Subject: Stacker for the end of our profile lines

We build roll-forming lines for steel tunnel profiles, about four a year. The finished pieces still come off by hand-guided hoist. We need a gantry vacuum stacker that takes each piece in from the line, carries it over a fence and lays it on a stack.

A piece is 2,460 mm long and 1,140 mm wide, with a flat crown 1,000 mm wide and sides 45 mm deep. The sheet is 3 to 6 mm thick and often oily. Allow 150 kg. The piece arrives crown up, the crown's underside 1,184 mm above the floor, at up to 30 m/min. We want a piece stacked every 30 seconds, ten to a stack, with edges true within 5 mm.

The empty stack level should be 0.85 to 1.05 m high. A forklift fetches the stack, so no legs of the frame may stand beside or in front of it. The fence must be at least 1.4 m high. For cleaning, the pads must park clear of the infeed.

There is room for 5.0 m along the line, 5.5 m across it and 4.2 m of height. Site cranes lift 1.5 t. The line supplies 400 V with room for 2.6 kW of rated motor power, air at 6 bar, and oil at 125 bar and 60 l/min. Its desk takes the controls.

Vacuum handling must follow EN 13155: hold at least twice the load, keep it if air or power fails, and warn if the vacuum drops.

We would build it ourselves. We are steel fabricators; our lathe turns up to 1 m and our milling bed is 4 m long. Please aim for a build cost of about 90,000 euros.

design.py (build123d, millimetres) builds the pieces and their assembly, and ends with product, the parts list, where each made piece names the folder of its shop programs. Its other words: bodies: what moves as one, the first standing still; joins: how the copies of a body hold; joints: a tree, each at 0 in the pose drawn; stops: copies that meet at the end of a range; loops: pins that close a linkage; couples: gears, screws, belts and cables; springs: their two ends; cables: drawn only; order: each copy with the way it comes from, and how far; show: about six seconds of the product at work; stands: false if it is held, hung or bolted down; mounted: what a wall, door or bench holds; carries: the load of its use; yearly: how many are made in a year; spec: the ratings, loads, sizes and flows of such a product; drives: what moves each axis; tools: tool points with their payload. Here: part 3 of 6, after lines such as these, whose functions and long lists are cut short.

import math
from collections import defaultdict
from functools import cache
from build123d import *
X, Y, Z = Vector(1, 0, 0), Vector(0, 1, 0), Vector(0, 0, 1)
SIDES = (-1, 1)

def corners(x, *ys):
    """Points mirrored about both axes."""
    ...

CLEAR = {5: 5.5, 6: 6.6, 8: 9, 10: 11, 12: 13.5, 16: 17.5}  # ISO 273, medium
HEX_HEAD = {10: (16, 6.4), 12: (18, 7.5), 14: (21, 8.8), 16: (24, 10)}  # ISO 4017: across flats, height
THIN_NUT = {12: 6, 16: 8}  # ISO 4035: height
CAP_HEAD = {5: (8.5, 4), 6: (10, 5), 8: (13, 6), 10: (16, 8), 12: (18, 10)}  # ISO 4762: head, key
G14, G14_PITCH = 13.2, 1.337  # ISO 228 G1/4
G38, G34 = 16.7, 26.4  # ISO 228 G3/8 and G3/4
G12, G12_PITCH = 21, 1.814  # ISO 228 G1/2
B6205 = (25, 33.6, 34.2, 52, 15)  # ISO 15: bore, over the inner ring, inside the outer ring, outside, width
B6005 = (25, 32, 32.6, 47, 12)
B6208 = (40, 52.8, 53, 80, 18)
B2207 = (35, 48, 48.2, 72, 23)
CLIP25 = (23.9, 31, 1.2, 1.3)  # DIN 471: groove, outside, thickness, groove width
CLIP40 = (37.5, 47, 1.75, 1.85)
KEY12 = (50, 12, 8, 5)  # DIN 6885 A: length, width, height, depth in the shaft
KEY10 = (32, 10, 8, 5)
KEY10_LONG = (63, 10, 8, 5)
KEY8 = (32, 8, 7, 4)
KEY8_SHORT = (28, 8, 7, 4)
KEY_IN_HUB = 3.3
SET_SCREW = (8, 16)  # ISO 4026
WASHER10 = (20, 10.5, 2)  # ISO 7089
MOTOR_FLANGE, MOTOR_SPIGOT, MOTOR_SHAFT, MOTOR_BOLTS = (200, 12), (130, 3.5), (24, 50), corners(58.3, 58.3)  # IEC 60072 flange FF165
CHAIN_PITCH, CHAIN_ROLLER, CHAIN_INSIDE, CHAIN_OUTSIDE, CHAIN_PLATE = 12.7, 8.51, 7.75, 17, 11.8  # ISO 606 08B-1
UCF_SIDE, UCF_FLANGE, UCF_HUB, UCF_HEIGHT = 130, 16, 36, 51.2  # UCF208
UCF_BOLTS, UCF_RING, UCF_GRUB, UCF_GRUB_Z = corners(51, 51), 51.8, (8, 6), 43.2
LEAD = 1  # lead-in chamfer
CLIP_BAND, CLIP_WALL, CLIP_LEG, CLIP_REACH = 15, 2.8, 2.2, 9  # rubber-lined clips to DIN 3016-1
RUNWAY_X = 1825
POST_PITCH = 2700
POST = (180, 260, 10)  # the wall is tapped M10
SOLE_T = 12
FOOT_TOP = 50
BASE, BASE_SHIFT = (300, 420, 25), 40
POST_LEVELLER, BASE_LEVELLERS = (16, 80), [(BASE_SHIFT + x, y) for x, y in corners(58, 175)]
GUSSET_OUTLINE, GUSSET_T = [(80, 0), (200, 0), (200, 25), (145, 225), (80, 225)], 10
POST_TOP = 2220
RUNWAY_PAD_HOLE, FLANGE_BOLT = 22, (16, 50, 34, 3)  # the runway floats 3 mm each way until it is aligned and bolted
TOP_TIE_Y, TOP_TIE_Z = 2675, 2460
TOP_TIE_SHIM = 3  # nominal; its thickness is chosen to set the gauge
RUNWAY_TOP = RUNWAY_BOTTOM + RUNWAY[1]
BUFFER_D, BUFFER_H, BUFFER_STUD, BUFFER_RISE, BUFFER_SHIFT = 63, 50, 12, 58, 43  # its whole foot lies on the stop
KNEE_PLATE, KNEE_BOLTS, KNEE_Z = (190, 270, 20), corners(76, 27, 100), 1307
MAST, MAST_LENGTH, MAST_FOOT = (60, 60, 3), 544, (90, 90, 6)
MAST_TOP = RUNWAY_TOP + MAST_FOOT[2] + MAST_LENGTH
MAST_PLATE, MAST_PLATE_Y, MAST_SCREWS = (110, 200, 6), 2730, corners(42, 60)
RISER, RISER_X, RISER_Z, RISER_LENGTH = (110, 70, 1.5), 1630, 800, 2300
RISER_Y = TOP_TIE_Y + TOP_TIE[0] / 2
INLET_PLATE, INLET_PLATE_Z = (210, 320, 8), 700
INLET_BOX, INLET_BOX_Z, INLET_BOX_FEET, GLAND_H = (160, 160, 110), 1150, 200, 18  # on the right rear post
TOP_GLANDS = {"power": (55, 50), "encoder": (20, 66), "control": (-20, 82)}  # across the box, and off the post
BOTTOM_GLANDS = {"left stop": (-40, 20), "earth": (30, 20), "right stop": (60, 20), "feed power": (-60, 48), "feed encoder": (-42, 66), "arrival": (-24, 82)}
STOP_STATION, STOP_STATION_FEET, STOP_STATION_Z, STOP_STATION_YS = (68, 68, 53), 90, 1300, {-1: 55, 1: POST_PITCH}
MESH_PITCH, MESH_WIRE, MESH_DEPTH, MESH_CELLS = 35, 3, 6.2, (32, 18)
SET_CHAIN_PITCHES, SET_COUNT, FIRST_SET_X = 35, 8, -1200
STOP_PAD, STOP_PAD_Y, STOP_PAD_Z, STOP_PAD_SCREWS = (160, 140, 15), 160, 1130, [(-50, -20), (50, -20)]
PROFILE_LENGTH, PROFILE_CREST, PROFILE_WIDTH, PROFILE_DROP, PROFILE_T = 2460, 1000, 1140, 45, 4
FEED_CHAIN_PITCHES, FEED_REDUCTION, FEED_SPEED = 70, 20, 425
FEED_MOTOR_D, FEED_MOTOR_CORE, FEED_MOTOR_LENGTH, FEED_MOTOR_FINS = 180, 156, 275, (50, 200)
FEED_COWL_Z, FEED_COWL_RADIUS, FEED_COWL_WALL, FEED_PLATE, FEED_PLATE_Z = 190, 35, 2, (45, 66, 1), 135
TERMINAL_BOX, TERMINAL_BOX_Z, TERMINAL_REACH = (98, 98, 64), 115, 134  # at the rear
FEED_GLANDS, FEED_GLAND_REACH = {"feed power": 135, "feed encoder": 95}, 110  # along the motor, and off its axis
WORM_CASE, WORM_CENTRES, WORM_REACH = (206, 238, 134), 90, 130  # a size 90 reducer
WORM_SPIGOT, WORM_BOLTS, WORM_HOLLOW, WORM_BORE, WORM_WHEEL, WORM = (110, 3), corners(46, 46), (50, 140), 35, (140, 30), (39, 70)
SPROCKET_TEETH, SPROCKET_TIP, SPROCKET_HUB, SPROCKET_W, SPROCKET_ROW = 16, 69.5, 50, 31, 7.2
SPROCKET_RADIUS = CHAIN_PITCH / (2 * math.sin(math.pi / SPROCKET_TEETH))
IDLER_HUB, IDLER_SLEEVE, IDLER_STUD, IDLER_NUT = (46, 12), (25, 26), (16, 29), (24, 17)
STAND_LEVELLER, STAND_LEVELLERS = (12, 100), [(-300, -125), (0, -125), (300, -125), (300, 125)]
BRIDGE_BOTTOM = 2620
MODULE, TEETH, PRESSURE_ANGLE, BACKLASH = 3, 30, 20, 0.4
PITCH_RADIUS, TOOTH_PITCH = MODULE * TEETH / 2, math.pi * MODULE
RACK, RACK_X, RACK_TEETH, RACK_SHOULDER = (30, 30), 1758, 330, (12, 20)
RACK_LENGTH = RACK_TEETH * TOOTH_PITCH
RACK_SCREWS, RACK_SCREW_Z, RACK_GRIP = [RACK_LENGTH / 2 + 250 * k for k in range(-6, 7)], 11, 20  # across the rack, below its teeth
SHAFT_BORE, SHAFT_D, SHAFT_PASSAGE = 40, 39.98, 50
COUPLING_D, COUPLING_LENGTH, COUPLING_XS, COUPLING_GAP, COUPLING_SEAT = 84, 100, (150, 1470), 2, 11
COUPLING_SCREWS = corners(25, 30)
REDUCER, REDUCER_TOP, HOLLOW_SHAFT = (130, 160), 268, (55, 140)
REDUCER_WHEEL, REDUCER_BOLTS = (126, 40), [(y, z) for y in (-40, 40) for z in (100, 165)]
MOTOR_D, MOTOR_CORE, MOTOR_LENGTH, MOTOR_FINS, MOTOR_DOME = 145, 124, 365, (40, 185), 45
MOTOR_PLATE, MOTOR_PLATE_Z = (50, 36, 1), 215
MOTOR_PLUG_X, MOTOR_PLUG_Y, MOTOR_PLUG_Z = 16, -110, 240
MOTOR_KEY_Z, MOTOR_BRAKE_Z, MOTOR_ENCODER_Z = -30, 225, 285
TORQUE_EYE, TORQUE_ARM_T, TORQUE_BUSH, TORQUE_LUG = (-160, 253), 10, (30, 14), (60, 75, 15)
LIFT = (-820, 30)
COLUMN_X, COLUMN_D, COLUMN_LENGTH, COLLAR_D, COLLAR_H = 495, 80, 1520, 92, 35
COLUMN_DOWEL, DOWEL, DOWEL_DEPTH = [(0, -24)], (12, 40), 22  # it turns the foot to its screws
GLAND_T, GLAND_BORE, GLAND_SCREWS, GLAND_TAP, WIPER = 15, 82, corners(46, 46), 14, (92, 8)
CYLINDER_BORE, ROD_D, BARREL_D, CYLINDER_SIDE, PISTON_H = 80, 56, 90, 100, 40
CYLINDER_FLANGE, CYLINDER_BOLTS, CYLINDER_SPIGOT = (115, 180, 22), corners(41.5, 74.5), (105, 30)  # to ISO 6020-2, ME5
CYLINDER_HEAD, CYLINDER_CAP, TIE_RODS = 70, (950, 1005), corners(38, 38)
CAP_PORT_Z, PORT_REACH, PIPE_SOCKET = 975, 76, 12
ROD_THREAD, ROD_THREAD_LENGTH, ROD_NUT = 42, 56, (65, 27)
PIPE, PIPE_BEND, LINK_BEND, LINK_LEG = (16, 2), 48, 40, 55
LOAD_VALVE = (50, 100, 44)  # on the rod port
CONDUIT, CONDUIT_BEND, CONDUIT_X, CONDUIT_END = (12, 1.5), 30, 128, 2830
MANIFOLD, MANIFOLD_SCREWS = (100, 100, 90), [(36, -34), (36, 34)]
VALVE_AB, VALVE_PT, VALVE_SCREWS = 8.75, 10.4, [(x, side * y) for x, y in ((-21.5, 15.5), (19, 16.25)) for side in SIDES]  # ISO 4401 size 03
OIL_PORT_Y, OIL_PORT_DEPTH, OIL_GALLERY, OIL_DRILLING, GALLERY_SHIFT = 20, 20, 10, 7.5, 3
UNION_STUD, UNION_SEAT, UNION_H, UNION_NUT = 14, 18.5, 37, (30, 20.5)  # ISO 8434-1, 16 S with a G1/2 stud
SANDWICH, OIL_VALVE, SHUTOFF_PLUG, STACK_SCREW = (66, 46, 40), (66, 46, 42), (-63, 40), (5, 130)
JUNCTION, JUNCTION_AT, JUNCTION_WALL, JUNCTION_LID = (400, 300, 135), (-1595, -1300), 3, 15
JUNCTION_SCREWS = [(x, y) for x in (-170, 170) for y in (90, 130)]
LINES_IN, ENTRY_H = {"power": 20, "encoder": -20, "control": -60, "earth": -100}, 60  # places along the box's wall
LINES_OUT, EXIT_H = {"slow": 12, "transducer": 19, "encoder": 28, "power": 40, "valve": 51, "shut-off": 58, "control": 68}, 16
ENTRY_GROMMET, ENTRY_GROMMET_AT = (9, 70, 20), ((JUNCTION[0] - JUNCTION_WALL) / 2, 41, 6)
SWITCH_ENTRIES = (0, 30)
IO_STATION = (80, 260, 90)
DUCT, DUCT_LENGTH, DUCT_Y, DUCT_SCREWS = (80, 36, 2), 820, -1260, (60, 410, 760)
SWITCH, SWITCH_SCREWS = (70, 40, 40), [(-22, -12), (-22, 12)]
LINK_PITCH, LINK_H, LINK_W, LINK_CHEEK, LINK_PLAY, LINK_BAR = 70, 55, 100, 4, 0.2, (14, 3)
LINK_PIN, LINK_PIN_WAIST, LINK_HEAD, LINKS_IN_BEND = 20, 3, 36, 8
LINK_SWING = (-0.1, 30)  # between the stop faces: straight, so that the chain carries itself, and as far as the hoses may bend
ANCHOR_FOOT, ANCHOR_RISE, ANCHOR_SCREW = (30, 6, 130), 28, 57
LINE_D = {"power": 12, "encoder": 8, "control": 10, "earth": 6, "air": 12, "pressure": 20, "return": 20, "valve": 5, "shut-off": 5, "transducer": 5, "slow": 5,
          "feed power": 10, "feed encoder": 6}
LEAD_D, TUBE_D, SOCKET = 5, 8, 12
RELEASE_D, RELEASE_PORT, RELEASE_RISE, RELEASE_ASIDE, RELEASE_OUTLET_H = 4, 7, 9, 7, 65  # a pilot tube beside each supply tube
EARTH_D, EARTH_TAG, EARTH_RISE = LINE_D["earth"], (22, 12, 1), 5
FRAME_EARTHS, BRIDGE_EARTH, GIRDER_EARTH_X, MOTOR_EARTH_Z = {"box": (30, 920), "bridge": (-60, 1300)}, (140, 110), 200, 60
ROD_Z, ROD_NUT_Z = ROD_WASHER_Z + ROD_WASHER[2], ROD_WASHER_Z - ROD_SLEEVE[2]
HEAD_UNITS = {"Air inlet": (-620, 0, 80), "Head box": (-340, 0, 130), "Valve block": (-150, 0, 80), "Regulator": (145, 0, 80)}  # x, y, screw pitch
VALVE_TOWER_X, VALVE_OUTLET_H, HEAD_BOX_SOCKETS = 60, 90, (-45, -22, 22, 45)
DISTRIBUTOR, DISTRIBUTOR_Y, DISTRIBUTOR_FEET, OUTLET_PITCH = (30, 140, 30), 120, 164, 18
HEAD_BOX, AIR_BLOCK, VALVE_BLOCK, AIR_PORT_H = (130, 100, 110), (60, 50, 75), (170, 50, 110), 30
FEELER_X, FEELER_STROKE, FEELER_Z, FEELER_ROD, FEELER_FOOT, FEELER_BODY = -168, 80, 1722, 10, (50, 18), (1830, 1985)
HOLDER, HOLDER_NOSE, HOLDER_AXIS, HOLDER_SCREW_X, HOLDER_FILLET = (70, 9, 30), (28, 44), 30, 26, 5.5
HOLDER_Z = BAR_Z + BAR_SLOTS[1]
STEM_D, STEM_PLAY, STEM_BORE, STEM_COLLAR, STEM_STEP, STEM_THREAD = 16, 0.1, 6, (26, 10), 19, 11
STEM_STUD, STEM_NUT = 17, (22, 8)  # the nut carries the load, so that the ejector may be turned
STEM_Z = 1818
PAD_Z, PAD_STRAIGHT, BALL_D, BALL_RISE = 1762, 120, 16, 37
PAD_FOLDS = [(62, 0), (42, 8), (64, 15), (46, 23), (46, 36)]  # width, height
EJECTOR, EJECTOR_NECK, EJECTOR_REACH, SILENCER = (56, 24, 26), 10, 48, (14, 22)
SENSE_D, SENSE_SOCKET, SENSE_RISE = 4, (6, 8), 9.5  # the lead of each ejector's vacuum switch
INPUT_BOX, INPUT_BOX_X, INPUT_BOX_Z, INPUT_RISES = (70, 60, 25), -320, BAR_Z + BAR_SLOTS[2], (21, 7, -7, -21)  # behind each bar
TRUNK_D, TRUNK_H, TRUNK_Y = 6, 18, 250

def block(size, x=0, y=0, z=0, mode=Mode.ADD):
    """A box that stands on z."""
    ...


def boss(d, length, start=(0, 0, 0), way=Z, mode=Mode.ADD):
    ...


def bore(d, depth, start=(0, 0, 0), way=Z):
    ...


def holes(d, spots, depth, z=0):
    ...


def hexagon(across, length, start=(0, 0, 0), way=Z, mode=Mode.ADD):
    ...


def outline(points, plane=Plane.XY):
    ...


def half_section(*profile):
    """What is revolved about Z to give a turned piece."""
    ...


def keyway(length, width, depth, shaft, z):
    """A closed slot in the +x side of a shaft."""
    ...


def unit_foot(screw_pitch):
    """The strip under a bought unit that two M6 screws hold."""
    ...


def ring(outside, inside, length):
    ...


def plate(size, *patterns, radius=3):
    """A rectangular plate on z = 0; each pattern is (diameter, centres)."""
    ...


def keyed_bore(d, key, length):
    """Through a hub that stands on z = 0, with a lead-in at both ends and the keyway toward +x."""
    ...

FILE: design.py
def leveller(d, length):
    """Its tip stands on the sole plate, and its lock nut is drawn down onto the foot."""
    with BuildPart() as piece:
        hexagon(*HEX_HEAD[d])
        boss(d, length, way=-Z)
        hexagon(HEX_HEAD[d][0], THIN_NUT[d], (0, 0, FOOT_TOP - SOLE_T - length))  # one solid with its screw
    return piece.part


def make_post_leveller():
    return leveller(*POST_LEVELLER)


def make_stand_leveller():
    return leveller(*STAND_LEVELLER)


def make_screw(d, length):
    with BuildPart() as piece:
        boss(CAP_HEAD[d][0], d)
        hexagon(CAP_HEAD[d][1], 0.55 * d, (0, 0, d), -Z, Mode.SUBTRACT)
        boss(d, length, way=-Z)
    return piece.part


def make_stack_screw():
    return make_screw(*STACK_SCREW)


def socket_set_screw(d, length):
    with BuildPart() as piece:
        boss(d, length, way=-Z)
        hexagon(d / 2, 3, way=-Z, mode=Mode.SUBTRACT)
    return piece.part


def make_set_screw():
    return socket_set_screw(*SET_SCREW)


def make_grub_screw():
    return socket_set_screw(*UCF_GRUB)


def make_dowel():
    with BuildPart() as piece:
        boss(*DOWEL)
        chamfer(piece.edges().filter_by(GeomType.CIRCLE), 0.5)
    return piece.part


def make_slot_nut():
    half = [(3.9, 1.2), (3.9, 0), (6.75, 0), (6.75, -4), (4.35, -6.4)]
    with BuildPart() as piece:
        extrude(outline(half + [(-y, z) for y, z in reversed(half)], Plane.YZ.offset(-8)), 22, dir=X)
        boss(3, 1.3, (11, 0, -6.4), -Z)
        bore(8, 8, (0, 0, -6.4))
    return piece.part


def parallel_key(key):
    with BuildPart() as piece:
        with BuildSketch():
            SlotOverall(key[0], key[1])
        extrude(amount=key[2])
    return piece.part


def make_pinion_key():
    return parallel_key(KEY10)


def make_motor_key():
    return parallel_key(KEY8)


def make_reducer_key():
    return parallel_key(KEY12)


def make_wheel_key():
    return parallel_key(KEY8_SHORT)


def make_feed_key():
    return parallel_key(KEY10_LONG)


def make_washer():
    return ring(*WASHER10)


def circlip(clip):
    with BuildPart() as piece:
        boss(clip[1], clip[2])
        bore(clip[0], clip[2])
        block((clip[1], 4, clip[2]), x=clip[1] / 2, mode=Mode.SUBTRACT)
    return piece.part


def make_small_circlip():
    return circlip(CLIP25)


def make_large_circlip():
    return circlip(CLIP40)


def make_roller_inner_ring():
    return ring(B6205[1], B6205[0], B6205[4])


def make_roller_outer_ring():
    return ring(B6205[3], B6205[2], B6205[4])


def make_bracket_inner_ring():
    return ring(B6005[1], B6005[0], B6005[4])


def make_bracket_outer_ring():
    return ring(B6005[3], B6005[2], B6005[4])


def make_wheel_inner_ring():
    return ring(B6208[1], B6208[0], B6208[4])


def make_wheel_outer_ring():
    return ring(B6208[3], B6208[2], B6208[4])


def make_pinion_inner_ring():
    return ring(B2207[1], B2207[0], B2207[4])


def make_pinion_outer_ring():
    return ring(B2207[3], B2207[2], B2207[4])


def make_flange_bearing():
    with BuildPart() as piece:
        add(plate((UCF_SIDE, UCF_SIDE, UCF_FLANGE), (16, UCF_BOLTS), radius=14))
        revolve(half_section((0, UCF_FLANGE), (99, UCF_FLANGE), (92, UCF_HUB), (0, UCF_HUB)), Axis.Z)
        boss(7, 56, (0, 0, 27), Y)
        bore(UCF_RING + 0.1, UCF_HUB)
        bore(108, 5.6)
    return piece.part


def make_flange_bearing_ring():
    with BuildPart() as piece:
        boss(UCF_RING, UCF_HEIGHT - 2, (0, 0, 2))
        bore(SHAFT_BORE, UCF_HEIGHT)
        for way in (X, Y):
            bore(UCF_GRUB[0], UCF_RING, (0, 0, UCF_GRUB_Z), way)
    return piece.part


def make_rack():
    root, slope = RACK[1] - 2.25 * MODULE, math.tan(math.radians(PRESSURE_ANGLE))
    foot, crest = TOOTH_PITCH / 4 + 1.25 * MODULE * slope, TOOTH_PITCH / 4 - MODULE * slope
    teeth = [((k + 0.5) * TOOTH_PITCH + x, z) for k in range(RACK_TEETH) for x, z in ((-foot, root), (-crest, RACK[1]), (crest, RACK[1]), (foot, root))]
    with BuildPart() as piece:
        extrude(outline([(0, 0), (0, root), *teeth, (RACK_LENGTH, root), (RACK_LENGTH, 0)], Plane.XZ), RACK[0] / 2, both=True)
        for x in RACK_SCREWS:
            bore(CLEAR[8], RACK[0], (x, RACK[0] / 2, RACK_SCREW_Z), -Y)
            bore(14, RACK[0] - RACK_GRIP, (x, RACK[0] / 2, RACK_SCREW_Z), -Y)
    return piece.part


def make_buffer():
    with BuildPart() as piece:
        boss(BUFFER_D, BUFFER_H)
        fillet(piece.edges().group_by(Axis.Z)[-1], 6)
        boss(10, BUFFER_STUD, way=-Z)
    return piece.part


def coupling_shell(hole, seat=None):
    """Half of a rigid clamp coupling, with the shaft along x."""
    with BuildPart() as piece:
        boss(COUPLING_D, COUPLING_LENGTH, (-COUPLING_LENGTH / 2, 0, 0), X)
        bore(SHAFT_D, COUPLING_LENGTH, (-COUPLING_LENGTH / 2, 0, 0), X)
        split(bisect_by=Plane.XY.offset(COUPLING_GAP / 2))
        holes(hole, COUPLING_SCREWS, COUPLING_D)
        if seat:
            holes(14, COUPLING_SCREWS, COUPLING_D, seat)
    return piece.part


def make_coupling_cap():
    return coupling_shell(CLEAR[8], COUPLING_SEAT)


def make_coupling_base():
    return coupling_shell(8)


def make_reducer_case():
    """The hollow shaft lies along x through the origin; the motor stands on top."""
    width, depth = REDUCER
    with BuildPart() as piece:
        boss(depth, width, (-width / 2, 0, 0), X)
        block((width, depth, 195))
        boss(105, REDUCER_TOP)
        boss(*MOTOR_FLANGE, (0, 0, REDUCER_TOP), -Z)
        for z in (30, 70, 110, 150):
            block((width - 20, 6, 8), y=depth / 2 + 3, z=z)
        bore(HOLLOW_SHAFT[0] + 0.1, width, (-width / 2, 0, 0), X)
        bore(REDUCER_WHEEL[0] + 6, REDUCER_WHEEL[1] + 0.4, (-REDUCER_WHEEL[1] / 2 - 0.2, 0, 0), X)
        bore(30.1, REDUCER_TOP)
        bore(38, REDUCER_WHEEL[0] / 2 + 20.7)
        bore(46, 70.2, (0, 0, REDUCER_TOP), -Z)
        bore(MOTOR_SPIGOT[0] + 0.04, MOTOR_SPIGOT[1] + 1, (0, 0, REDUCER_TOP), -Z)
        holes(10, MOTOR_BOLTS, MOTOR_FLANGE[1], REDUCER_TOP - MOTOR_FLANGE[1])
        for y, z in REDUCER_BOLTS:
            bore(10, 20, (-width / 2, y, z), X)
    return piece.part


def make_reducer_output():
    length, reach = HOLLOW_SHAFT[1], SHAFT_BORE / 2 + KEY_IN_HUB
    with BuildPart() as piece:
        boss(*HOLLOW_SHAFT, (-length / 2, 0, 0), X)
        boss(*REDUCER_WHEEL, (-REDUCER_WHEEL[1] / 2, 0, 0), X)
        bore(SHAFT_BORE, length, (-length / 2, 0, 0), X)
        block((length, KEY12[1], reach), mode=Mode.SUBTRACT)
    return piece.part


def make_reducer_input():
    tip, hub, top = REDUCER_WHEEL[0] / 2 + 0.5, REDUCER_TOP - 70, REDUCER_TOP - 10
    reach = MOTOR_SHAFT[0] / 2 + KEY_IN_HUB
    with BuildPart() as piece:
        revolve(half_section((0, tip), (24, tip), (36, tip + 20), (30, tip + 20), (30, hub), (44, hub), (44, top), (0, top)), Axis.Z)
        bore(MOTOR_SHAFT[0], MOTOR_SHAFT[1] + 2, (0, 0, REDUCER_TOP), -Z)
        block((reach, KEY8[1], MOTOR_SHAFT[1]), x=reach / 2, z=REDUCER_TOP - MOTOR_SHAFT[1], mode=Mode.SUBTRACT)
    return piece.part


def finned_frame(d, core, neck, fins):
    """A motor's flange on z = 0, and its round frame with cooling fins."""
    start, end = fins
    with BuildPart() as piece:
        boss(*MOTOR_FLANGE)
        holes(CLEAR[10], MOTOR_BOLTS, MOTOR_FLANGE[1])
        boss(*MOTOR_SPIGOT, way=-Z)
        boss(neck, start)
        with BuildSketch(Plane.XY.offset(start)):
            Circle(core / 2)
            with PolarLocations(0, 14, angular_range=180):
                Rectangle(d, 4)
            Circle(d / 2, mode=Mode.INTERSECT)
        extrude(amount=end - start)
    return piece.part


def make_motor_stator():
    """A domed hood covers the brake and the encoder."""
    with BuildPart() as piece:
        boss(MOTOR_D, MOTOR_LENGTH - MOTOR_FINS[1], (0, 0, MOTOR_FINS[1]))
        fillet(piece.edges().group_by(Axis.Z)[-1], MOTOR_DOME)
        add(finned_frame(MOTOR_D - 3, MOTOR_CORE, 110, MOTOR_FINS))
        for side in SIDES:
            boss(26, -MOTOR_PLUG_Y - 14, (side * MOTOR_PLUG_X, 0, MOTOR_PLUG_Z + 50), -Y)
        block((MOTOR_PLATE[0], MOTOR_D / 2 + 1, MOTOR_PLATE[1]), y=-(MOTOR_D / 2 + 1) / 2, z=MOTOR_PLATE_Z - MOTOR_PLATE[1] / 2)
        boss(16, MOTOR_D / 2, (0, 0, MOTOR_EARTH_Z), X)
        bore(6, 12, (MOTOR_D / 2, 0, MOTOR_EARTH_Z), -X)
        revolve(half_section((0, -5), (24.1, -5), (24.1, 39.8), (71, 39.8), (71, 200.2), (24.1, 200.2), (24.1, 225), (90, 225), (90, 275), (58, 275), (58, 330), (0, 330)), Axis.Z, mode=Mode.SUBTRACT)
    return piece.part


def make_motor_rotor():
    shaft, out = MOTOR_SHAFT
    with BuildPart() as piece:
        revolve(half_section((0, -out), (shaft - 2, -out), (shaft, 1 - out), (shaft, 40), (70, 40), (70, 200), (shaft, 200), (shaft, 280), (10, 280), (10, 315), (0, 315)), Axis.Z)
        keyway(KEY8[0], KEY8[1], KEY8[3], shaft, MOTOR_KEY_Z)
    return piece.part


def make_motor_plate():
    return plate(MOTOR_PLATE)


def make_motor_brake():
    return ring(90, MOTOR_SHAFT[0] + 0.4, 45)


def make_motor_encoder():
    return ring(58, 10.2, 40)


def make_motor_plug():
    """An M23 angle plug; its cable leaves downward at the origin."""
    with BuildPart() as piece:
        boss(24, 40)
        block((28, 28, 30), z=35)
    return piece.part


def make_cylinder_barrel():
    end = (CYLINDER_SIDE, CYLINDER_SIDE)
    with BuildPart() as piece:
        add(plate(CYLINDER_FLANGE, (CLEAR[16], CYLINDER_BOLTS)))
        boss(*CYLINDER_SPIGOT, way=-Z)
        block((*end, CYLINDER_HEAD))
        boss(BARREL_D, CYLINDER_CAP[0])
        block((*end, CYLINDER_CAP[1] - CYLINDER_CAP[0]), z=CYLINDER_CAP[0])
        for x, y in TIE_RODS:
            boss(12, CYLINDER_CAP[1] + 20, (x, y, 0))
            hexagon(19, 15, (x, y, CYLINDER_CAP[1]))
        hexagon(27, PORT_REACH, (0, 0, CAP_PORT_Z), X)
        bore(CONDUIT[0], PIPE_SOCKET, (PORT_REACH, 0, CAP_PORT_Z), -X)
        bore(G12, OIL_PORT_DEPTH, (-CYLINDER_SIDE / 2, 0, CAP_PORT_Z), X)
        for z in (CAP_PORT_Z, MANIFOLD[2] / 2):
            bore(12, PORT_REACH, (0, 0, z), -X)
        bore(CYLINDER_BORE, LIFT[1] - LIFT[0] + PISTON_H, (0, 0, CYLINDER_HEAD))
        bore(ROD_D + 12, CAP_PORT_Z - 25, (0, 0, 35))  # the cushion chambers at both ends
        bore(ROD_D + 0.1, CYLINDER_HEAD, (0, 0, -CYLINDER_SPIGOT[1]))
    return piece.part


def make_cylinder_rod():
    """Its origin is the shoulder above the thread."""
    piston = BRIDGE_BOTTOM + CYLINDER_HEAD - LIFT[0] - ROD_Z
    with BuildPart() as piece:
        boss(ROD_THREAD, ROD_THREAD_LENGTH, way=-Z)
        boss(ROD_D, piston)
        boss(CYLINDER_BORE - 0.1, PISTON_H, (0, 0, piston))
    return piece.part


def make_rod_nut():
    with BuildPart() as piece:
        hexagon(*ROD_NUT)
        bore(ROD_THREAD, ROD_NUT[1])
    return piece.part


def make_wiper():
    """As fitted: its rim is pressed into the gland and its lip spread by the column."""
    with BuildPart() as piece:
        revolve(half_section((COLUMN_D + 4, 0), (WIPER[0], 0), WIPER, (COLUMN_D, WIPER[1]), (COLUMN_D, WIPER[1] - 2)), Axis.Z)
    return piece.part


def make_grease_nipple():
    with BuildPart() as piece:
        revolve(half_section((0, -5.5), (8, -5.5), (8, 0), (6, 3), (4.9, 4.4), (4.9, 5.8), (6.5, 6.8), (6.5, 7.9), (3.2, 10.5), (0, 10.5)), Axis.Z)
        hexagon(9, 3)
    return piece.part


def make_oil_union():
    with BuildPart() as piece:
        boss(G12, UNION_STUD, way=-Z)
        hexagon(27, 12)
        boss(24, UNION_H)
        hexagon(*UNION_NUT, (0, 0, UNION_H), -Z)
        bore(PIPE[0], UNION_H - UNION_SEAT, (0, 0, UNION_SEAT))
        bore(12, UNION_H + UNION_STUD, (0, 0, -UNION_STUD))
    return piece.part


def make_air_union():
    with BuildPart() as piece:
        boss(G38, 9, way=-Z)
        hexagon(22, 14)
        boss(19, 2 * SOCKET)
        bore(9, 3 * SOCKET, (0, 0, -SOCKET))
    return piece.part


def clip(d):
    """Its line runs along y over the origin, and its legs point to +x."""
    axis, screw = d / 2 + CLIP_WALL, d / 2 + CLIP_REACH
    with BuildPart() as piece:  # band and liner are one solid
        boss(2 * axis, CLIP_BAND, (0, -CLIP_BAND / 2, axis), Y)
        block((screw, CLIP_BAND, CLIP_LEG), x=screw / 2)
        boss(CLIP_BAND, CLIP_LEG, (screw, 0, 0))
        bore(d, CLIP_BAND, (0, -CLIP_BAND / 2, axis), Y)
        bore(CLEAR[6], CLIP_LEG, (screw, 0, 0))
    return piece.part


def make_hose_clip():
    return clip(LINE_D["pressure"])


def make_tube_clip():
    return clip(LINE_D["air"])


def make_counterbalance_valve():
    """Its origin is its middle; it seals on the rod port at +x, and its pipe comes from +y."""
    half, end = LOAD_VALVE[0] / 2, LOAD_VALVE[1] / 2
    with BuildPart() as piece:
        Box(*LOAD_VALVE)
        hexagon(22, 35, (0, -end, 0), -Y)
        for y, z in corners(30, 13):
            boss(*CAP_HEAD[6], (-half, y, z), -X)
        bore(G12, OIL_PORT_DEPTH, (0, end, 0), -Y)
        bore(12, end + 6, (0, end, 0), -Y)
        bore(OIL_GALLERY, half, way=X)
    return piece.part


def sandwich_plate():
    add(plate(SANDWICH, (CLEAR[5], VALVE_SCREWS), (OIL_DRILLING, corners(VALVE_AB, 0) + corners(0, VALVE_PT))))


def make_oil_shutoff_valve():
    with BuildPart() as piece:
        sandwich_plate()
        boss(36, 60, (-SANDWICH[0] / 2, 0, SANDWICH[2] / 2), -X)
        boss(16, SHUTOFF_PLUG[1], (SHUTOFF_PLUG[0], 0, SANDWICH[2] / 2), Y)
    return piece.part


def make_reducing_valve():
    with BuildPart() as piece:
        sandwich_plate()
        hexagon(22, 45, (-SANDWICH[0] / 2, 0, SANDWICH[2] / 2), -X)
    return piece.part


def make_proportional_valve():
    with BuildPart() as piece:
        add(plate(OIL_VALVE, (CLEAR[5], VALVE_SCREWS)))
        for side in SIDES:
            boss(38, 60, (side * OIL_VALVE[0] / 2, 0, OIL_VALVE[2] / 2), side * X)
        boss(16, 25, (0, OIL_VALVE[1] / 2, OIL_VALVE[2] / 2), Y)
    return piece.part


def make_proximity_switch():
    with BuildPart() as piece:
        add(plate(SWITCH, (CLEAR[5], SWITCH_SCREWS), radius=4))
        boss(12, SOCKET, (0, -SWITCH[1] / 2, SWITCH[2] / 2), -Y)
    return piece.part


def make_junction_box():
    length, width, height = JUNCTION
    with BuildPart() as piece:
        add(plate(JUNCTION, (CLEAR[6], JUNCTION_SCREWS + [BRIDGE_EARTH]), radius=5))
        block((length - 2 * JUNCTION_WALL, width - 2 * JUNCTION_WALL, height), z=JUNCTION_WALL, mode=Mode.SUBTRACT)
        glands = [((JUNCTION_WALL - length / 2, y, ENTRY_H), -X, LINE_D[line]) for line, y in LINES_IN.items()]
        glands += [((x, width / 2 - JUNCTION_WALL, ENTRY_H), Y, LEAD_D) for x in SWITCH_ENTRIES]
        for start, way, d in glands:
            hexagon(d + 12, 22, start, way)
            bore(d + 0.5, 22, start, way)
        block(ENTRY_GROMMET, *ENTRY_GROMMET_AT, mode=Mode.SUBTRACT)
    return piece.part


def make_junction_lid():
    with BuildPart() as piece:
        add(plate((JUNCTION[0] + 4, JUNCTION[1] + 4, JUNCTION_LID), radius=7))
        block((JUNCTION[0] - 4, JUNCTION[1] - 4, JUNCTION_LID - 2), mode=Mode.SUBTRACT)
    return piece.part


def make_terminal_station():
    """Terminals, bus coupler, inputs and the valve amplifier on a 35 mm rail to EN 60715."""
    with BuildPart() as piece:
        block((35, IO_STATION[1] + 20, 7.5))
        block(IO_STATION, z=7)
        for k in range(-4, 5):
            block((IO_STATION[0], 1, 10), y=26 * k, z=IO_STATION[2], mode=Mode.SUBTRACT)
    return piece.part


def make_cable_duct():
    with BuildPart() as piece:
        block((DUCT_LENGTH, DUCT[0], DUCT[1]), x=DUCT_LENGTH / 2)
        block((DUCT_LENGTH, DUCT[0] - 2 * DUCT[2], DUCT[1]), x=DUCT_LENGTH / 2, z=DUCT[2], mode=Mode.SUBTRACT)
        holes(CLEAR[5], [(x, 0) for x in DUCT_SCREWS], DUCT[2])
    return piece.part


def make_duct_lid():
    return plate((DUCT_LENGTH, DUCT[0], DUCT[2]), radius=1)


def make_earth_tag():
    """A crimp ring; its lead leaves along x."""
    reach, ring_d, sheet = EARTH_TAG
    with BuildPart() as piece:
        boss(ring_d, sheet)
        block((reach, EARTH_D, sheet), x=reach / 2)
        boss(EARTH_D + 3, reach / 2, (reach / 2, 0, EARTH_RISE), X)
        bore(CLEAR[6], sheet)
    return piece.part


def make_entry_grommet():
    """It fills the window in the junction box's wall and grips each outgoing cable."""
    with BuildPart() as piece:
        block(ENTRY_GROMMET, *ENTRY_GROMMET_AT)
        for line, y in LINES_OUT.items():
            bore(LINE_D[line], JUNCTION[0], (0, y, EXIT_H), X)
    return piece.part


def make_conduit_grommet():
    inside = CONDUIT[0] - 2 * CONDUIT[1]
    with BuildPart() as piece:
        revolve(half_section((LEAD_D + 0.4, -8), (inside, -8), (inside, 0), (14, 0), (14, 4), (LEAD_D + 0.4, 4)), Axis.Z)
    return piece.part


def make_torque_bush():
    return ring(TORQUE_BUSH[0] + 0.04, 12.2, TORQUE_BUSH[1])


def make_connection_box():
    """Four sockets of different kinds face the aisle: M40 for travel power, M23 for its encoder, M27 for the feed motor, rectangular for control."""
    top = INLET_BOX[2]
    with BuildPart() as piece:
        add(plate(INLET_BOX, radius=6))
        unit_foot(INLET_BOX_FEET)
        for x, y, d in ((-48, 0, 40), (0, 0, 23), (-15, 52, 27)):
            boss(d, 20, (x, y, top))
            bore(d - 5, 20, (x, y, top))
            block((3, 4, 20), x, y + d / 2 - 3, top)
        block((32, 64, 20), x=46, z=top)
        block((24, 56, 20), x=46, z=top, mode=Mode.SUBTRACT)
        hexagon(18, GLAND_H, (0, -55, top))  # for the earth conductor from the desk
        for end, glands in ((1, TOP_GLANDS), (-1, BOTTOM_GLANDS)):
            for line, (x, off) in glands.items():
                hexagon(LINE_D.get(line, LEAD_D) + 12, GLAND_H, (-x, end * INLET_BOX[1] / 2, off), end * Y)
    return piece.part


def make_stop_station():
    """Its gland points along x."""
    with BuildPart() as piece:
        add(plate(STOP_STATION, radius=5))
        unit_foot(STOP_STATION_FEET)
        hexagon(LEAD_D + 12, GLAND_H, (STOP_STATION[0] / 2, 0, SOCKET), X)
    return piece.part


def make_stop_button():
    with BuildPart() as piece:
        revolve(half_section((0, 0), (29, 0), (29, 18), (40, 20), (40, 28), (30, 33), (0, 34)), Axis.Z)
    return piece.part


def make_chain_link():
    """Along x from its own pin to the eyes for the next. The outer cheeks butt at -y when the chain is straight, and at +y in its bend."""
    outer, inner = LINK_W / 2 - LINK_CHEEK / 2, LINK_W / 2 - 1.5 * LINK_CHEEK - LINK_PLAY
    lap, edge = (LINK_PITCH + LINK_BAR[0]) / 2, LINK_H / 2
    back, belly = [edge * math.tan(math.radians(abs(swing) / 2)) for swing in LINK_SWING]
    end = [(belly, edge), (0, 0), (back, -edge)]
    with BuildPart() as piece:
        with BuildSketch(*[Plane.XY.offset(side * outer) for side in SIDES]):
            Polygon(*end, *[(LINK_PITCH - x, y) for x, y in reversed(end)], align=None)
            Circle(LINK_HEAD / 2)
            Circle(LINK_PIN / 2, mode=Mode.SUBTRACT)
            with Locations((LINK_PITCH, 0)):
                Circle(LINK_HEAD / 2 + LINK_PLAY, mode=Mode.SUBTRACT)
        with BuildSketch(*[Plane.XY.offset(side * inner) for side in SIDES]):
            with Locations((LINK_PITCH, 0)):
                Circle(edge)
                Rectangle(lap, LINK_H, align=(Align.MAX, Align.CENTER))
                Circle((LINK_PIN + LINK_PLAY) / 2, mode=Mode.SUBTRACT)
        extrude(amount=LINK_CHEEK / 2, both=True)
        with Locations((LINK_PITCH / 2, 0)):
            Box(LINK_BAR[0], LINK_H, LINK_W)
            Box(LINK_BAR[0], LINK_H - 2 * LINK_BAR[1], 2 * inner - LINK_CHEEK, mode=Mode.SUBTRACT)
    return piece.part


def chain_anchor(face):
    """A link with two ears, on the outside (-1) or the inside (1) of the bend."""
    length, thickness, width = ANCHOR_FOOT
    with BuildPart() as piece:
        add(make_chain_link())
        for side in SIDES:
            with Locations((LINK_PITCH / 2, face * (ANCHOR_RISE - thickness / 2), side * (width + LINK_W) / 4)):
                Box(length, thickness, (width - LINK_W) / 2)
            bore(CLEAR[6], ANCHOR_RISE, (LINK_PITCH / 2, 0, side * ANCHOR_SCREW), face * Y)
    return piece.part


def make_chain_anchor():
    return chain_anchor(-1)


def make_chain_inner_anchor():
    return chain_anchor(1)


def make_chain_pin():
    """Its waist parts the cables from the hoses."""
    proud, neck = LINK_W / 2 + 1, LINK_W / 2 - 2 * LINK_CHEEK - LINK_PLAY
    half = [(0, proud), (LINK_PIN, proud), (LINK_PIN, neck), (LINK_PIN_WAIST, neck)]
    with BuildPart() as piece:
        revolve(half_section(*half, *[(d, -z) for d, z in reversed(half)]), Axis.Z)
    return piece.part


def air_port(start, way):
    """A push-in socket."""
    boss(15, SOCKET, start, way)


def make_air_inlet():
    with BuildPart() as piece:
        add(plate(AIR_BLOCK))
        unit_foot(HEAD_UNITS["Air inlet"][2])
        air_port((-AIR_BLOCK[0] / 2, 0, AIR_PORT_H), -X)
        air_port((20, AIR_BLOCK[1] / 2, AIR_PORT_H), Y)
    return piece.part


def make_shutoff_knob():
    with BuildPart() as piece:
        boss(36, 30)
        block((46, 14, 25), z=30)
    return piece.part


def make_pressure_switch():
    """Its elbow starts at the origin."""
    with BuildPart() as piece:
        boss(14, 36, way=-X)
        boss(12, 30, (-28, 0, 0))
        block((56, 36, 46), x=-32, z=28)
    return piece.part


def make_head_box():
    with BuildPart() as piece:
        add(plate(HEAD_BOX, radius=6))
        block((HEAD_BOX[0] + 2, HEAD_BOX[1] + 2, 12), z=HEAD_BOX[2] - 12)
        unit_foot(HEAD_UNITS["Head box"][2])
        for x in HEAD_BOX_SOCKETS:
            boss(14, SOCKET, (x, HEAD_BOX[1] / 2, 2 * AIR_PORT_H), Y)
        boss(20, SOCKET, (-40, -HEAD_BOX[1] / 2, AIR_PORT_H), -Y)
        for row in SIDES:
            boss(14, SOCKET, (INPUT_BOX_X - HEAD_UNITS["Head box"][0], row * HEAD_BOX[1] / 2, TRUNK_H), row * Y)
    return piece.part


def make_input_box():
    """Four M8 sockets at each end, and the trunk's socket on its face."""
    screws = corners(HOLDER_SCREW_X, 0)
    with BuildPart() as piece:
        add(plate(INPUT_BOX, (CLEAR[6], screws)))
        holes(11, screws, INPUT_BOX[2], HOLDER[1])
        boss(14, SOCKET, (0, 0, INPUT_BOX[2]))
        for x, y in corners(INPUT_BOX[0] / 2, *INPUT_RISES):
            boss(*SENSE_SOCKET, (x, y, SENSE_SOCKET[0]), X * x)
    return piece.part


def make_valve_block():
    with BuildPart() as piece:
        block((VALVE_BLOCK[0], VALVE_BLOCK[1], 50))
        unit_foot(HEAD_UNITS["Valve block"][2])
        air_port((-40, VALVE_BLOCK[1] / 2, AIR_PORT_H), Y)
        for side in SIDES:
            block((44, 36, VALVE_BLOCK[2]), x=side * VALVE_TOWER_X)
            air_port((side * VALVE_TOWER_X, -side * 18, VALVE_OUTLET_H), -side * Y)
            boss(RELEASE_PORT, SOCKET, (side * VALVE_TOWER_X, -side * 18, RELEASE_OUTLET_H), -side * Y)
            bore(12, 14, (side * VALVE_TOWER_X, 0, VALVE_BLOCK[2]), -Z)
    return piece.part


def make_valve_coil():
    with BuildPart() as piece:
        block((64, 32, 26))
        block((34, 30, 62))
        block((46, 28, 18), x=6, z=50)
        boss(12, 12, way=-Z)
    return piece.part


def make_regulator():
    with BuildPart() as piece:
        add(plate(AIR_BLOCK))
        unit_foot(HEAD_UNITS["Regulator"][2])
        revolve(half_section((0, AIR_BLOCK[2]), (46, AIR_BLOCK[2]), (40, 110), (34, 112), (34, 140), (0, 140)), Axis.Z)
        boss(12, 32, (0, 0, 95), -Y)
        boss(44, 8, (0, -25, 95), -Y)
        for x in (-20, 20):
            air_port((x, AIR_BLOCK[1] / 2, 2 * AIR_PORT_H), Y)
    return piece.part


def make_distributor():
    """Along y, with the supply on top, the release line at the back, and seven pairs of outlets toward +x."""
    with BuildPart() as piece:
        block(DISTRIBUTOR)
        unit_foot(DISTRIBUTOR_FEET)
        air_port((0, 0, DISTRIBUTOR[2]), Z)
        boss(RELEASE_PORT, SOCKET, (-DISTRIBUTOR[0] / 2, 0, DISTRIBUTOR[2] / 2), -X)
        for k in range(-3, 4):
            air_port((DISTRIBUTOR[0] / 2, k * OUTLET_PITCH, DISTRIBUTOR[2] / 2), X)
            boss(RELEASE_PORT, SOCKET, (DISTRIBUTOR[0] / 2, k * OUTLET_PITCH, DISTRIBUTOR[2] / 2 + RELEASE_RISE), X)
    return piece.part


def make_stem_nut():
    with BuildPart() as piece:
        hexagon(*STEM_NUT)
        bore(G14, STEM_NUT[1])
    return piece.part


def make_ejector():
    """Air comes in at +x and leaves through the silencer at -x; air in the small port opens the check valve and vents the pad.

    Its swivel nut lets it be turned along the bar. The vacuum switch reads the pad's side of the check valve.
    """
    axis = EJECTOR_NECK + EJECTOR[2] / 2
    with BuildPart() as piece:
        block(EJECTOR, z=EJECTOR_NECK)
        hexagon(19, EJECTOR_NECK)
        boss(14, EJECTOR_REACH, (0, 0, axis), X)
        boss(RELEASE_PORT, EJECTOR_REACH, (0, 0, axis + RELEASE_RISE), X)
        boss(*SILENCER, (-EJECTOR[0] / 2, 0, axis), -X)
        boss(*SENSE_SOCKET, (-EJECTOR[0] / 2, 0, axis + SENSE_RISE), -X)
        bore(G14, STEM_THREAD)
        bore(STEM_BORE, axis)
        bore(4, EJECTOR_REACH + EJECTOR[0] / 2 + SILENCER[1], (EJECTOR_REACH, 0, axis), -X)
    return piece.part

def make_pad_swivel():
    """Its origin is the ball's centre."""
    seat = STEM_Z - PAD_Z - BALL_RISE
    with BuildPart() as piece:
        Sphere(BALL_D / 2)
        boss(9, seat)
        hexagon(17, 5, (0, 0, seat), -Z)
        boss(G14, STEM_THREAD - 3, (0, 0, seat))
        bore(5, 4 * BALL_D, (0, 0, -BALL_D))
    return piece.part


def make_suction_pad():
    with BuildPart() as piece:
        for width, z in PAD_FOLDS:
            with BuildSketch(Plane.XY.offset(z)):
                SlotCenterToCenter(PAD_STRAIGHT, width)
        loft(ruled=True)
        for width, z in PAD_FOLDS[:-1]:
            with BuildSketch(Plane.XY.offset(z)):
                SlotCenterToCenter(PAD_STRAIGHT, width - 8)
        loft(ruled=True, mode=Mode.SUBTRACT)
        boss(28, 5, (0, 0, PAD_FOLDS[-1][1]))
        with Locations((0, 0, BALL_RISE)):
            Sphere(BALL_D / 2 + 0.05, mode=Mode.SUBTRACT)
        bore(8, BALL_RISE)
    return piece.part


def make_feeler_body():
    length = FEELER_BODY[1] - FEELER_BODY[0]
    with BuildPart() as piece:
        boss(STEM_D - STEM_PLAY, length)
        bore(FEELER_ROD + 0.1, 30)
        bore(FEELER_ROD + 1.1, FEELER_STROKE + 10, (0, 0, 30))
        bore(5.2, STEM_D, (0, 0, HOLDER_Z - FEELER_BODY[0]), X)
    return piece.part


def make_feeler_rod():
    collar = FEELER_BODY[0] + 30 - FEELER_Z
    with BuildPart() as piece:
        boss(*FEELER_FOOT)
        boss(FEELER_ROD, collar)
        boss(FEELER_ROD + 1, 10, (0, 0, collar))
    return piece.part


def make_mesh_panel():
    width, height = [cells * MESH_PITCH + MESH_WIRE for cells in MESH_CELLS]
    with BuildPart() as piece:
        block((width, height, MESH_DEPTH))
        block((width - 2 * MESH_WIRE, height - 2 * MESH_WIRE, MESH_DEPTH), mode=Mode.SUBTRACT)
        with GridLocations(0, MESH_PITCH, 1, MESH_CELLS[1] - 1):
            block((width, MESH_WIRE, MESH_WIRE))
        with GridLocations(MESH_PITCH, 0, MESH_CELLS[0] - 1, 1):
            block((MESH_WIRE, height, MESH_WIRE), z=MESH_DEPTH - MESH_WIRE)
    return piece.part


def make_tunnel_profile():
    under = [(-PROFILE_WIDTH / 2, -PROFILE_DROP), (-PROFILE_CREST / 2, 0), (PROFILE_CREST / 2, 0), (PROFILE_WIDTH / 2, -PROFILE_DROP)]
    with BuildPart() as piece:
        extrude(outline(under + [(x, y + PROFILE_T) for x, y in reversed(under)]), PROFILE_LENGTH, dir=Z)
    return piece.part


def make_stop_pad():
    return plate(STOP_PAD, (CLEAR[8], STOP_PAD_SCREWS), radius=5)


def tooth_rows(*levels):
    seat, flank = 0.505 * CHAIN_ROLLER, Vector(1, 0).rotate(Axis.Z, 25)
    foot = Z.cross(flank) * seat
    tip = foot + flank * CHAIN_PITCH / 2.5
    with BuildSketch(*[Plane.XY.offset(z) for z in levels]) as sketch:
        Circle(SPROCKET_TIP / 2)
        with PolarLocations(SPROCKET_RADIUS, SPROCKET_TEETH):
            Circle(seat, mode=Mode.SUBTRACT)
            Polygon((foot.X, -foot.Y), (tip.X, -tip.Y), (tip.X, tip.Y), (foot.X, foot.Y), align=None, mode=Mode.SUBTRACT)
    extrude(sketch.sketch, SPROCKET_ROW)


def make_sprocket():
    """Two rows of teeth, each for a chain of its own."""
    with BuildPart() as piece:
        tooth_rows(0, SPROCKET_W - SPROCKET_ROW)
        boss(SPROCKET_HUB, SPROCKET_W)
        keyed_bore(B6005[0], KEY8_SHORT, SPROCKET_W)
    return piece.part


def make_idler_sprocket():
    with BuildPart() as piece:
        tooth_rows(-SPROCKET_ROW / 2)
        boss(*IDLER_HUB, (0, 0, -IDLER_HUB[1] / 2))
        bore(IDLER_SLEEVE[0] + 0.1, IDLER_HUB[1], (0, 0, -IDLER_HUB[1] / 2))
    return piece.part


def make_idler_axle():
    with BuildPart() as piece:  # the bolt, the bearing's inner ring and the spacer are one body
        boss(*IDLER_SLEEVE)
        hexagon(*HEX_HEAD[IDLER_STUD[0]], (0, 0, IDLER_SLEEVE[1]))
        boss(*IDLER_STUD, way=-Z)
    return piece.part


def make_idler_nut():
    with BuildPart() as piece:
        hexagon(*IDLER_NUT)
        boss(*FLANGE_BOLT[2:])
        bore(IDLER_STUD[0], IDLER_NUT[1])
    return piece.part


def roller_chain(pitches):
    """Round a sprocket at the origin, and another so many pitches along x."""
    span, step = pitches * CHAIN_PITCH, 360 / SPROCKET_TEETH
    with BuildPart() as piece:  # the link plates of each side are one band
        with BuildSketch(Plane.XY.offset(-CHAIN_OUTSIDE / 2), Plane.XY.offset(CHAIN_INSIDE / 2)):
            with Locations((span / 2, 0)):
                SlotCenterToCenter(span, 2 * SPROCKET_RADIUS + CHAIN_PLATE)
                SlotCenterToCenter(span, 2 * SPROCKET_RADIUS - CHAIN_PLATE, mode=Mode.SUBTRACT)
        extrude(amount=(CHAIN_OUTSIDE - CHAIN_INSIDE) / 2)
        with BuildSketch():
            with Locations((span / 2, 0)), GridLocations(CHAIN_PITCH, 2 * SPROCKET_RADIUS, pitches + 1, 2):
                Circle(CHAIN_ROLLER / 2)
            for x, start in ((0, 90), (span, -90)):
                with Locations((x, 0)), PolarLocations(SPROCKET_RADIUS, SPROCKET_TEETH // 2 - 1, start + step, 180 - step):
                    Circle(CHAIN_ROLLER / 2)
        extrude(amount=CHAIN_INSIDE / 2, both=True)
    return piece.part


def make_feed_chain():
    return roller_chain(FEED_CHAIN_PITCHES)


def make_wheel_chain():
    return roller_chain(SET_CHAIN_PITCHES)


def make_worm_case():
    """The hollow shaft lies along z through the origin; the worm runs over it, and the motor's flange faces +x."""
    (length, height, width), mouth = WORM_CASE, (WORM_REACH, WORM_CENTRES, 0)
    with BuildPart() as piece:
        with BuildSketch():
            with Locations((0, (height - length) / 2)):
                RectangleRounded(length, height, 25)
        extrude(amount=width / 2, both=True)
        boss(WORM_SPIGOT[0], width + 2 * WORM_SPIGOT[1], (0, 0, -width / 2 - WORM_SPIGOT[1]))
        boss(86, WORM_REACH, mouth, -X)
        boss(*MOTOR_FLANGE, mouth, -X)
        for z in range(-48, 49, 16):
            block((length - 60, 16, 10), y=height - length / 2, z=z - 5, mode=Mode.SUBTRACT)
        Hole((WORM_HOLLOW[0] + 0.1) / 2)
        bore(WORM_WHEEL[0] + 6, WORM_WHEEL[1] + 0.4, (0, 0, -WORM_WHEEL[1] / 2 - 0.2))
        bore(WORM[0] + 4, WORM[1] + 0.4, (-WORM[1] / 2 - 0.2, WORM_CENTRES, 0), X)
        for d, depth in ((30.1, WORM_REACH + 86), (42, 66), (MOTOR_SPIGOT[0] + 0.04, MOTOR_SPIGOT[1] + 1)):
            bore(d, depth, mouth, -X)
        for y, z in MOTOR_BOLTS:
            bore(10, MOTOR_FLANGE[1], (WORM_REACH, WORM_CENTRES + y, z), -X)
        holes(10, WORM_BOLTS, 20, width / 2 - 20)
    return piece.part


def make_worm_wheel():
    with BuildPart() as piece:
        boss(*WORM_HOLLOW)
        boss(*WORM_WHEEL, (0, 0, (WORM_HOLLOW[1] - WORM_WHEEL[1]) / 2))
        keyed_bore(WORM_BORE, KEY10_LONG, WORM_HOLLOW[1])
    return piece.part


def make_worm():
    """Its origin is the middle of the motor's flange."""
    reach = MOTOR_SHAFT[0] / 2 + KEY_IN_HUB
    with BuildPart() as piece:
        boss(40, 59, (0, 0, -6), -Z)
        boss(30, WORM_REACH + 79, (0, 0, -6), -Z)
        boss(*WORM, (0, 0, -WORM_REACH - WORM[1] / 2))
        bore(MOTOR_SHAFT[0], MOTOR_SHAFT[1] + 2, way=-Z)
        block((reach, KEY8[1], MOTOR_SHAFT[1]), x=reach / 2, z=-MOTOR_SHAFT[1], mode=Mode.SUBTRACT)
    return piece.part


def make_feed_motor():
    """The rating plate lies toward +x and the terminal box toward -x, with its glands toward -y."""
    (start, end), (width, length, height) = FEED_MOTOR_FINS, TERMINAL_BOX
    with BuildPart() as piece:
        boss(FEED_MOTOR_D, 24, (0, 0, start))
        fillet(piece.edges().group_by(Axis.Z)[0], 12)
        add(finned_frame(FEED_MOTOR_D - 2 * FEED_COWL_WALL, FEED_MOTOR_CORE, 130, FEED_MOTOR_FINS))
        block((FEED_MOTOR_D / 2, *FEED_PLATE[:2]), x=FEED_MOTOR_D / 4, z=FEED_PLATE_Z - FEED_PLATE[1] / 2)
        block((height, width, length), x=height / 2 - TERMINAL_REACH, z=TERMINAL_BOX_Z - length / 2)
        block((8, width + 4, length + 4), x=4 - TERMINAL_REACH, z=TERMINAL_BOX_Z - length / 2 - 2)
        for line, z in FEED_GLANDS.items():
            hexagon(LINE_D[line] + 12, GLAND_H, (-FEED_GLAND_REACH, -width / 2, z), -Y)
        bore(MOTOR_SHAFT[0] + 0.1, end + MOTOR_SPIGOT[1], (0, 0, -MOTOR_SPIGOT[1]))
        bore(76, 90.4, (0, 0, start + 24.8))
    return piece.part


def make_feed_motor_cowl():
    length, wall = FEED_MOTOR_LENGTH - FEED_COWL_Z, FEED_COWL_WALL
    with BuildPart() as piece:
        boss(FEED_MOTOR_D, length)
        fillet(piece.edges().group_by(Axis.Z)[-1], FEED_COWL_RADIUS)
        offset(amount=-wall, openings=piece.faces().sort_by(Axis.Z)[0])
        with GridLocations(11, 11, 7, 7):
            block((8, 8, wall), z=length - wall, mode=Mode.SUBTRACT)
    return piece.part


def make_feed_motor_rotor():
    (shaft, out), (start, end) = MOTOR_SHAFT, FEED_MOTOR_FINS
    with BuildPart() as piece:
        boss(shaft, out + end + 50, (0, 0, -out))
        chamfer(piece.edges().filter_by(GeomType.CIRCLE), LEAD)
        boss(75, 90, (0, 0, start + 25))
        with PolarLocations(0, 3):
            block((130, 3, 28), z=end + 18)
        keyway(KEY8[0], KEY8[1], KEY8[3], shaft, MOTOR_KEY_Z)
    return piece.part


def make_feed_motor_plate():
    return plate(FEED_PLATE)


# ======== Where each copy stands, what holds it, and the order in which it is put

PLACES, BODIES = defaultdict(list), defaultdict(list, frame=[])
JOINS, JOINTS, STOPS, COUPLES, LOOPS, SPRINGS, GROUPS, MOUNTED, CABLES = ([] for _ in range(9))


def at(x, y, z, up=Z, along=None):
    """A piece's z along up; if it lies on its side, its y points to the roof."""
    if along is None:
        along = X if abs(up.Z) > 0.99 else Z.cross(up)
    return Plane((x, y, z), x_dir=along, z_dir=up).location


def on(place, spots, z):
    """Places at a pattern of holes of the piece that stands at place."""
    return [place * Pos(x, y, z) for x, y in spots]


def listed(names):
    return [names] if isinstance(names, str) else list(names)


class Group:
    """What is built aside, step by step."""

    def __init__(self, name, body="frame"):
        self.name, self.body, self.steps = name, body, []

    def copy(self, piece, place, body, joins):
        PLACES[piece].append(place)
        name = f"{piece}-{len(PLACES[piece])}"
        BODIES[body or self.body].append(name)
        JOINS.extend([name, other, how] for how, others in joins.items() for other in listed(others))
        return name

    def step(self, names, way, travel, path):
        self.steps.append({"put": names, "path": [list(move) for move in path]} if path else {"put": names, "from": [round(v, 4) for v in way], "travel": travel})

    def put(self, piece, *places, way=None, travel=120, path=None, body=None, **joins):
        """One step. The copies come along their own z unless way or path says otherwise."""
        names = [self.copy(piece, place, body, joins) for place in places]
        self.step(list(names), places[0].z_axis.direction if way is None else way, travel, path)
        return names[0] if len(names) == 1 else names

    def also(self, piece, place, body=None, **joins):
        """A further part of the bought unit of the last step."""
        self.steps[-1]["put"].append(self.copy(piece, place, body, joins))
        return self.steps[-1]["put"][-1]

    def wind(self, piece, place):
        """A chain that is laid round its sprockets, and closed there by its connecting link."""
        name = self.copy(piece, place, None, {})
        self.steps.append({"put": [name], "in_place": "wound"})
        return name

    def take(self, group, way=None, travel=300, path=None):
        GROUPS.append({"group": group.name, "steps": group.steps})
        self.step(["@" + group.name], way, travel, path)


def joint(name, kind, parent, point, axis, **words):
    """The body that it moves has its name, unless moves is given."""
    JOINTS.append({"name": name, "type": kind, "on": parent, "moves": name, "at": list(point), "axis": list(axis), **words})


def stop(name, value, *between):
    STOPS.append({"joint": name, "at": value, "between": list(between)})


HAND, END = {-1: "left", 1: "right"}, {-1: "front", 1: "rear"}
site = Group("stacker")


def erect_post(side, end):
    x, y, up = side * RUNWAY_X, POST_PITCH * (end > 0), -side * end
    group = Group(f"{HAND[side]} {END[end]} post")
    floor = at(x - side * BASE_SHIFT, y, 0, Z, side * X)

    def plate_place(low, high):
        """The same plates serve all four posts; at two they lie upside down, so that the third anchor faces away from the side tie."""
        return floor * at(0, 0, low if up > 0 else high, up * Z)

    base = group.put("Base plate", plate_place(FOOT_TOP - BASE[2], FOOT_TOP), way=Z)
    upright = group.put(group.name.capitalize(), at(x, y, FOOT_TOP), weld=base)
    for face in SIDES:
        places = [at(x + face * (POST[0] + GUSSET_T) / 2 - edge * GUSSET_T / 2, y, FOOT_TOP, edge * X) for edge in SIDES]
        group.put("Post gusset", *places, way=face * X, weld=[base, upright])
    cap = group.put("Post cap", at(x, y, POST_TOP), weld=upright)
    if end < 0:
        group.put("Knee pad", at(x, -POST[1] / 2, KNEE_Z, -Y), weld=upright)
    if side > 0 and end > 0:
        group.put("Inlet plate", at(RISER_X, RISER_Y - INLET_PLATE[2], INLET_PLATE_Z, Y), way=-X, weld=upright)
    sole = site.put("Sole plate", plate_place(0, SOLE_T), way=Z)
    MOUNTED.append(sole)
    for place in on(floor, BASE_LEVELLERS, SOLE_T + POST_LEVELLER[1]):
        group.put("Post leveller", place, path=[Z * 60, Y * (place.position.Y - y)], rests=sole)
    site.take(group, Z)


def fit_tie(name, piece, length, middle, axis, end_plate, size, pattern, bolt, way):
    """A tube with a plate at each end, bolted between two members."""
    group = Group(name)
    member = group.put(piece, at(*(middle - axis * length / 2), axis))
    ends = [at(*(middle + axis * end * (length / 2 + size[2])), -end * axis) for end in SIDES]
    for place in ends:
        group.put(end_plate, place, way=-place.z_axis.direction, weld=member)
    if piece == "Top tie":
        weld_mast(group, 0, member)
    site.take(group, path=[Z * 230, way * 400])
    for place in ends:
        if piece == "Top tie":
            site.put("Top tie shim", place * Pos(0, 0, -TOP_TIE_SHIM), way=way, travel=300)
        site.put(bolt, *on(place, pattern, size[2]))


def weld_mast(group, x, member):
    foot = group.put("Mast foot", at(x, TOP_TIE_Y, RUNWAY_TOP), weld=member)
    mast = group.put("Tray mast", at(x, TOP_TIE_Y, MAST_TOP - MAST_LENGTH), weld=foot)
    group.put("Mast plate", at(x, MAST_PLATE_Y, MAST_TOP), weld=mast)
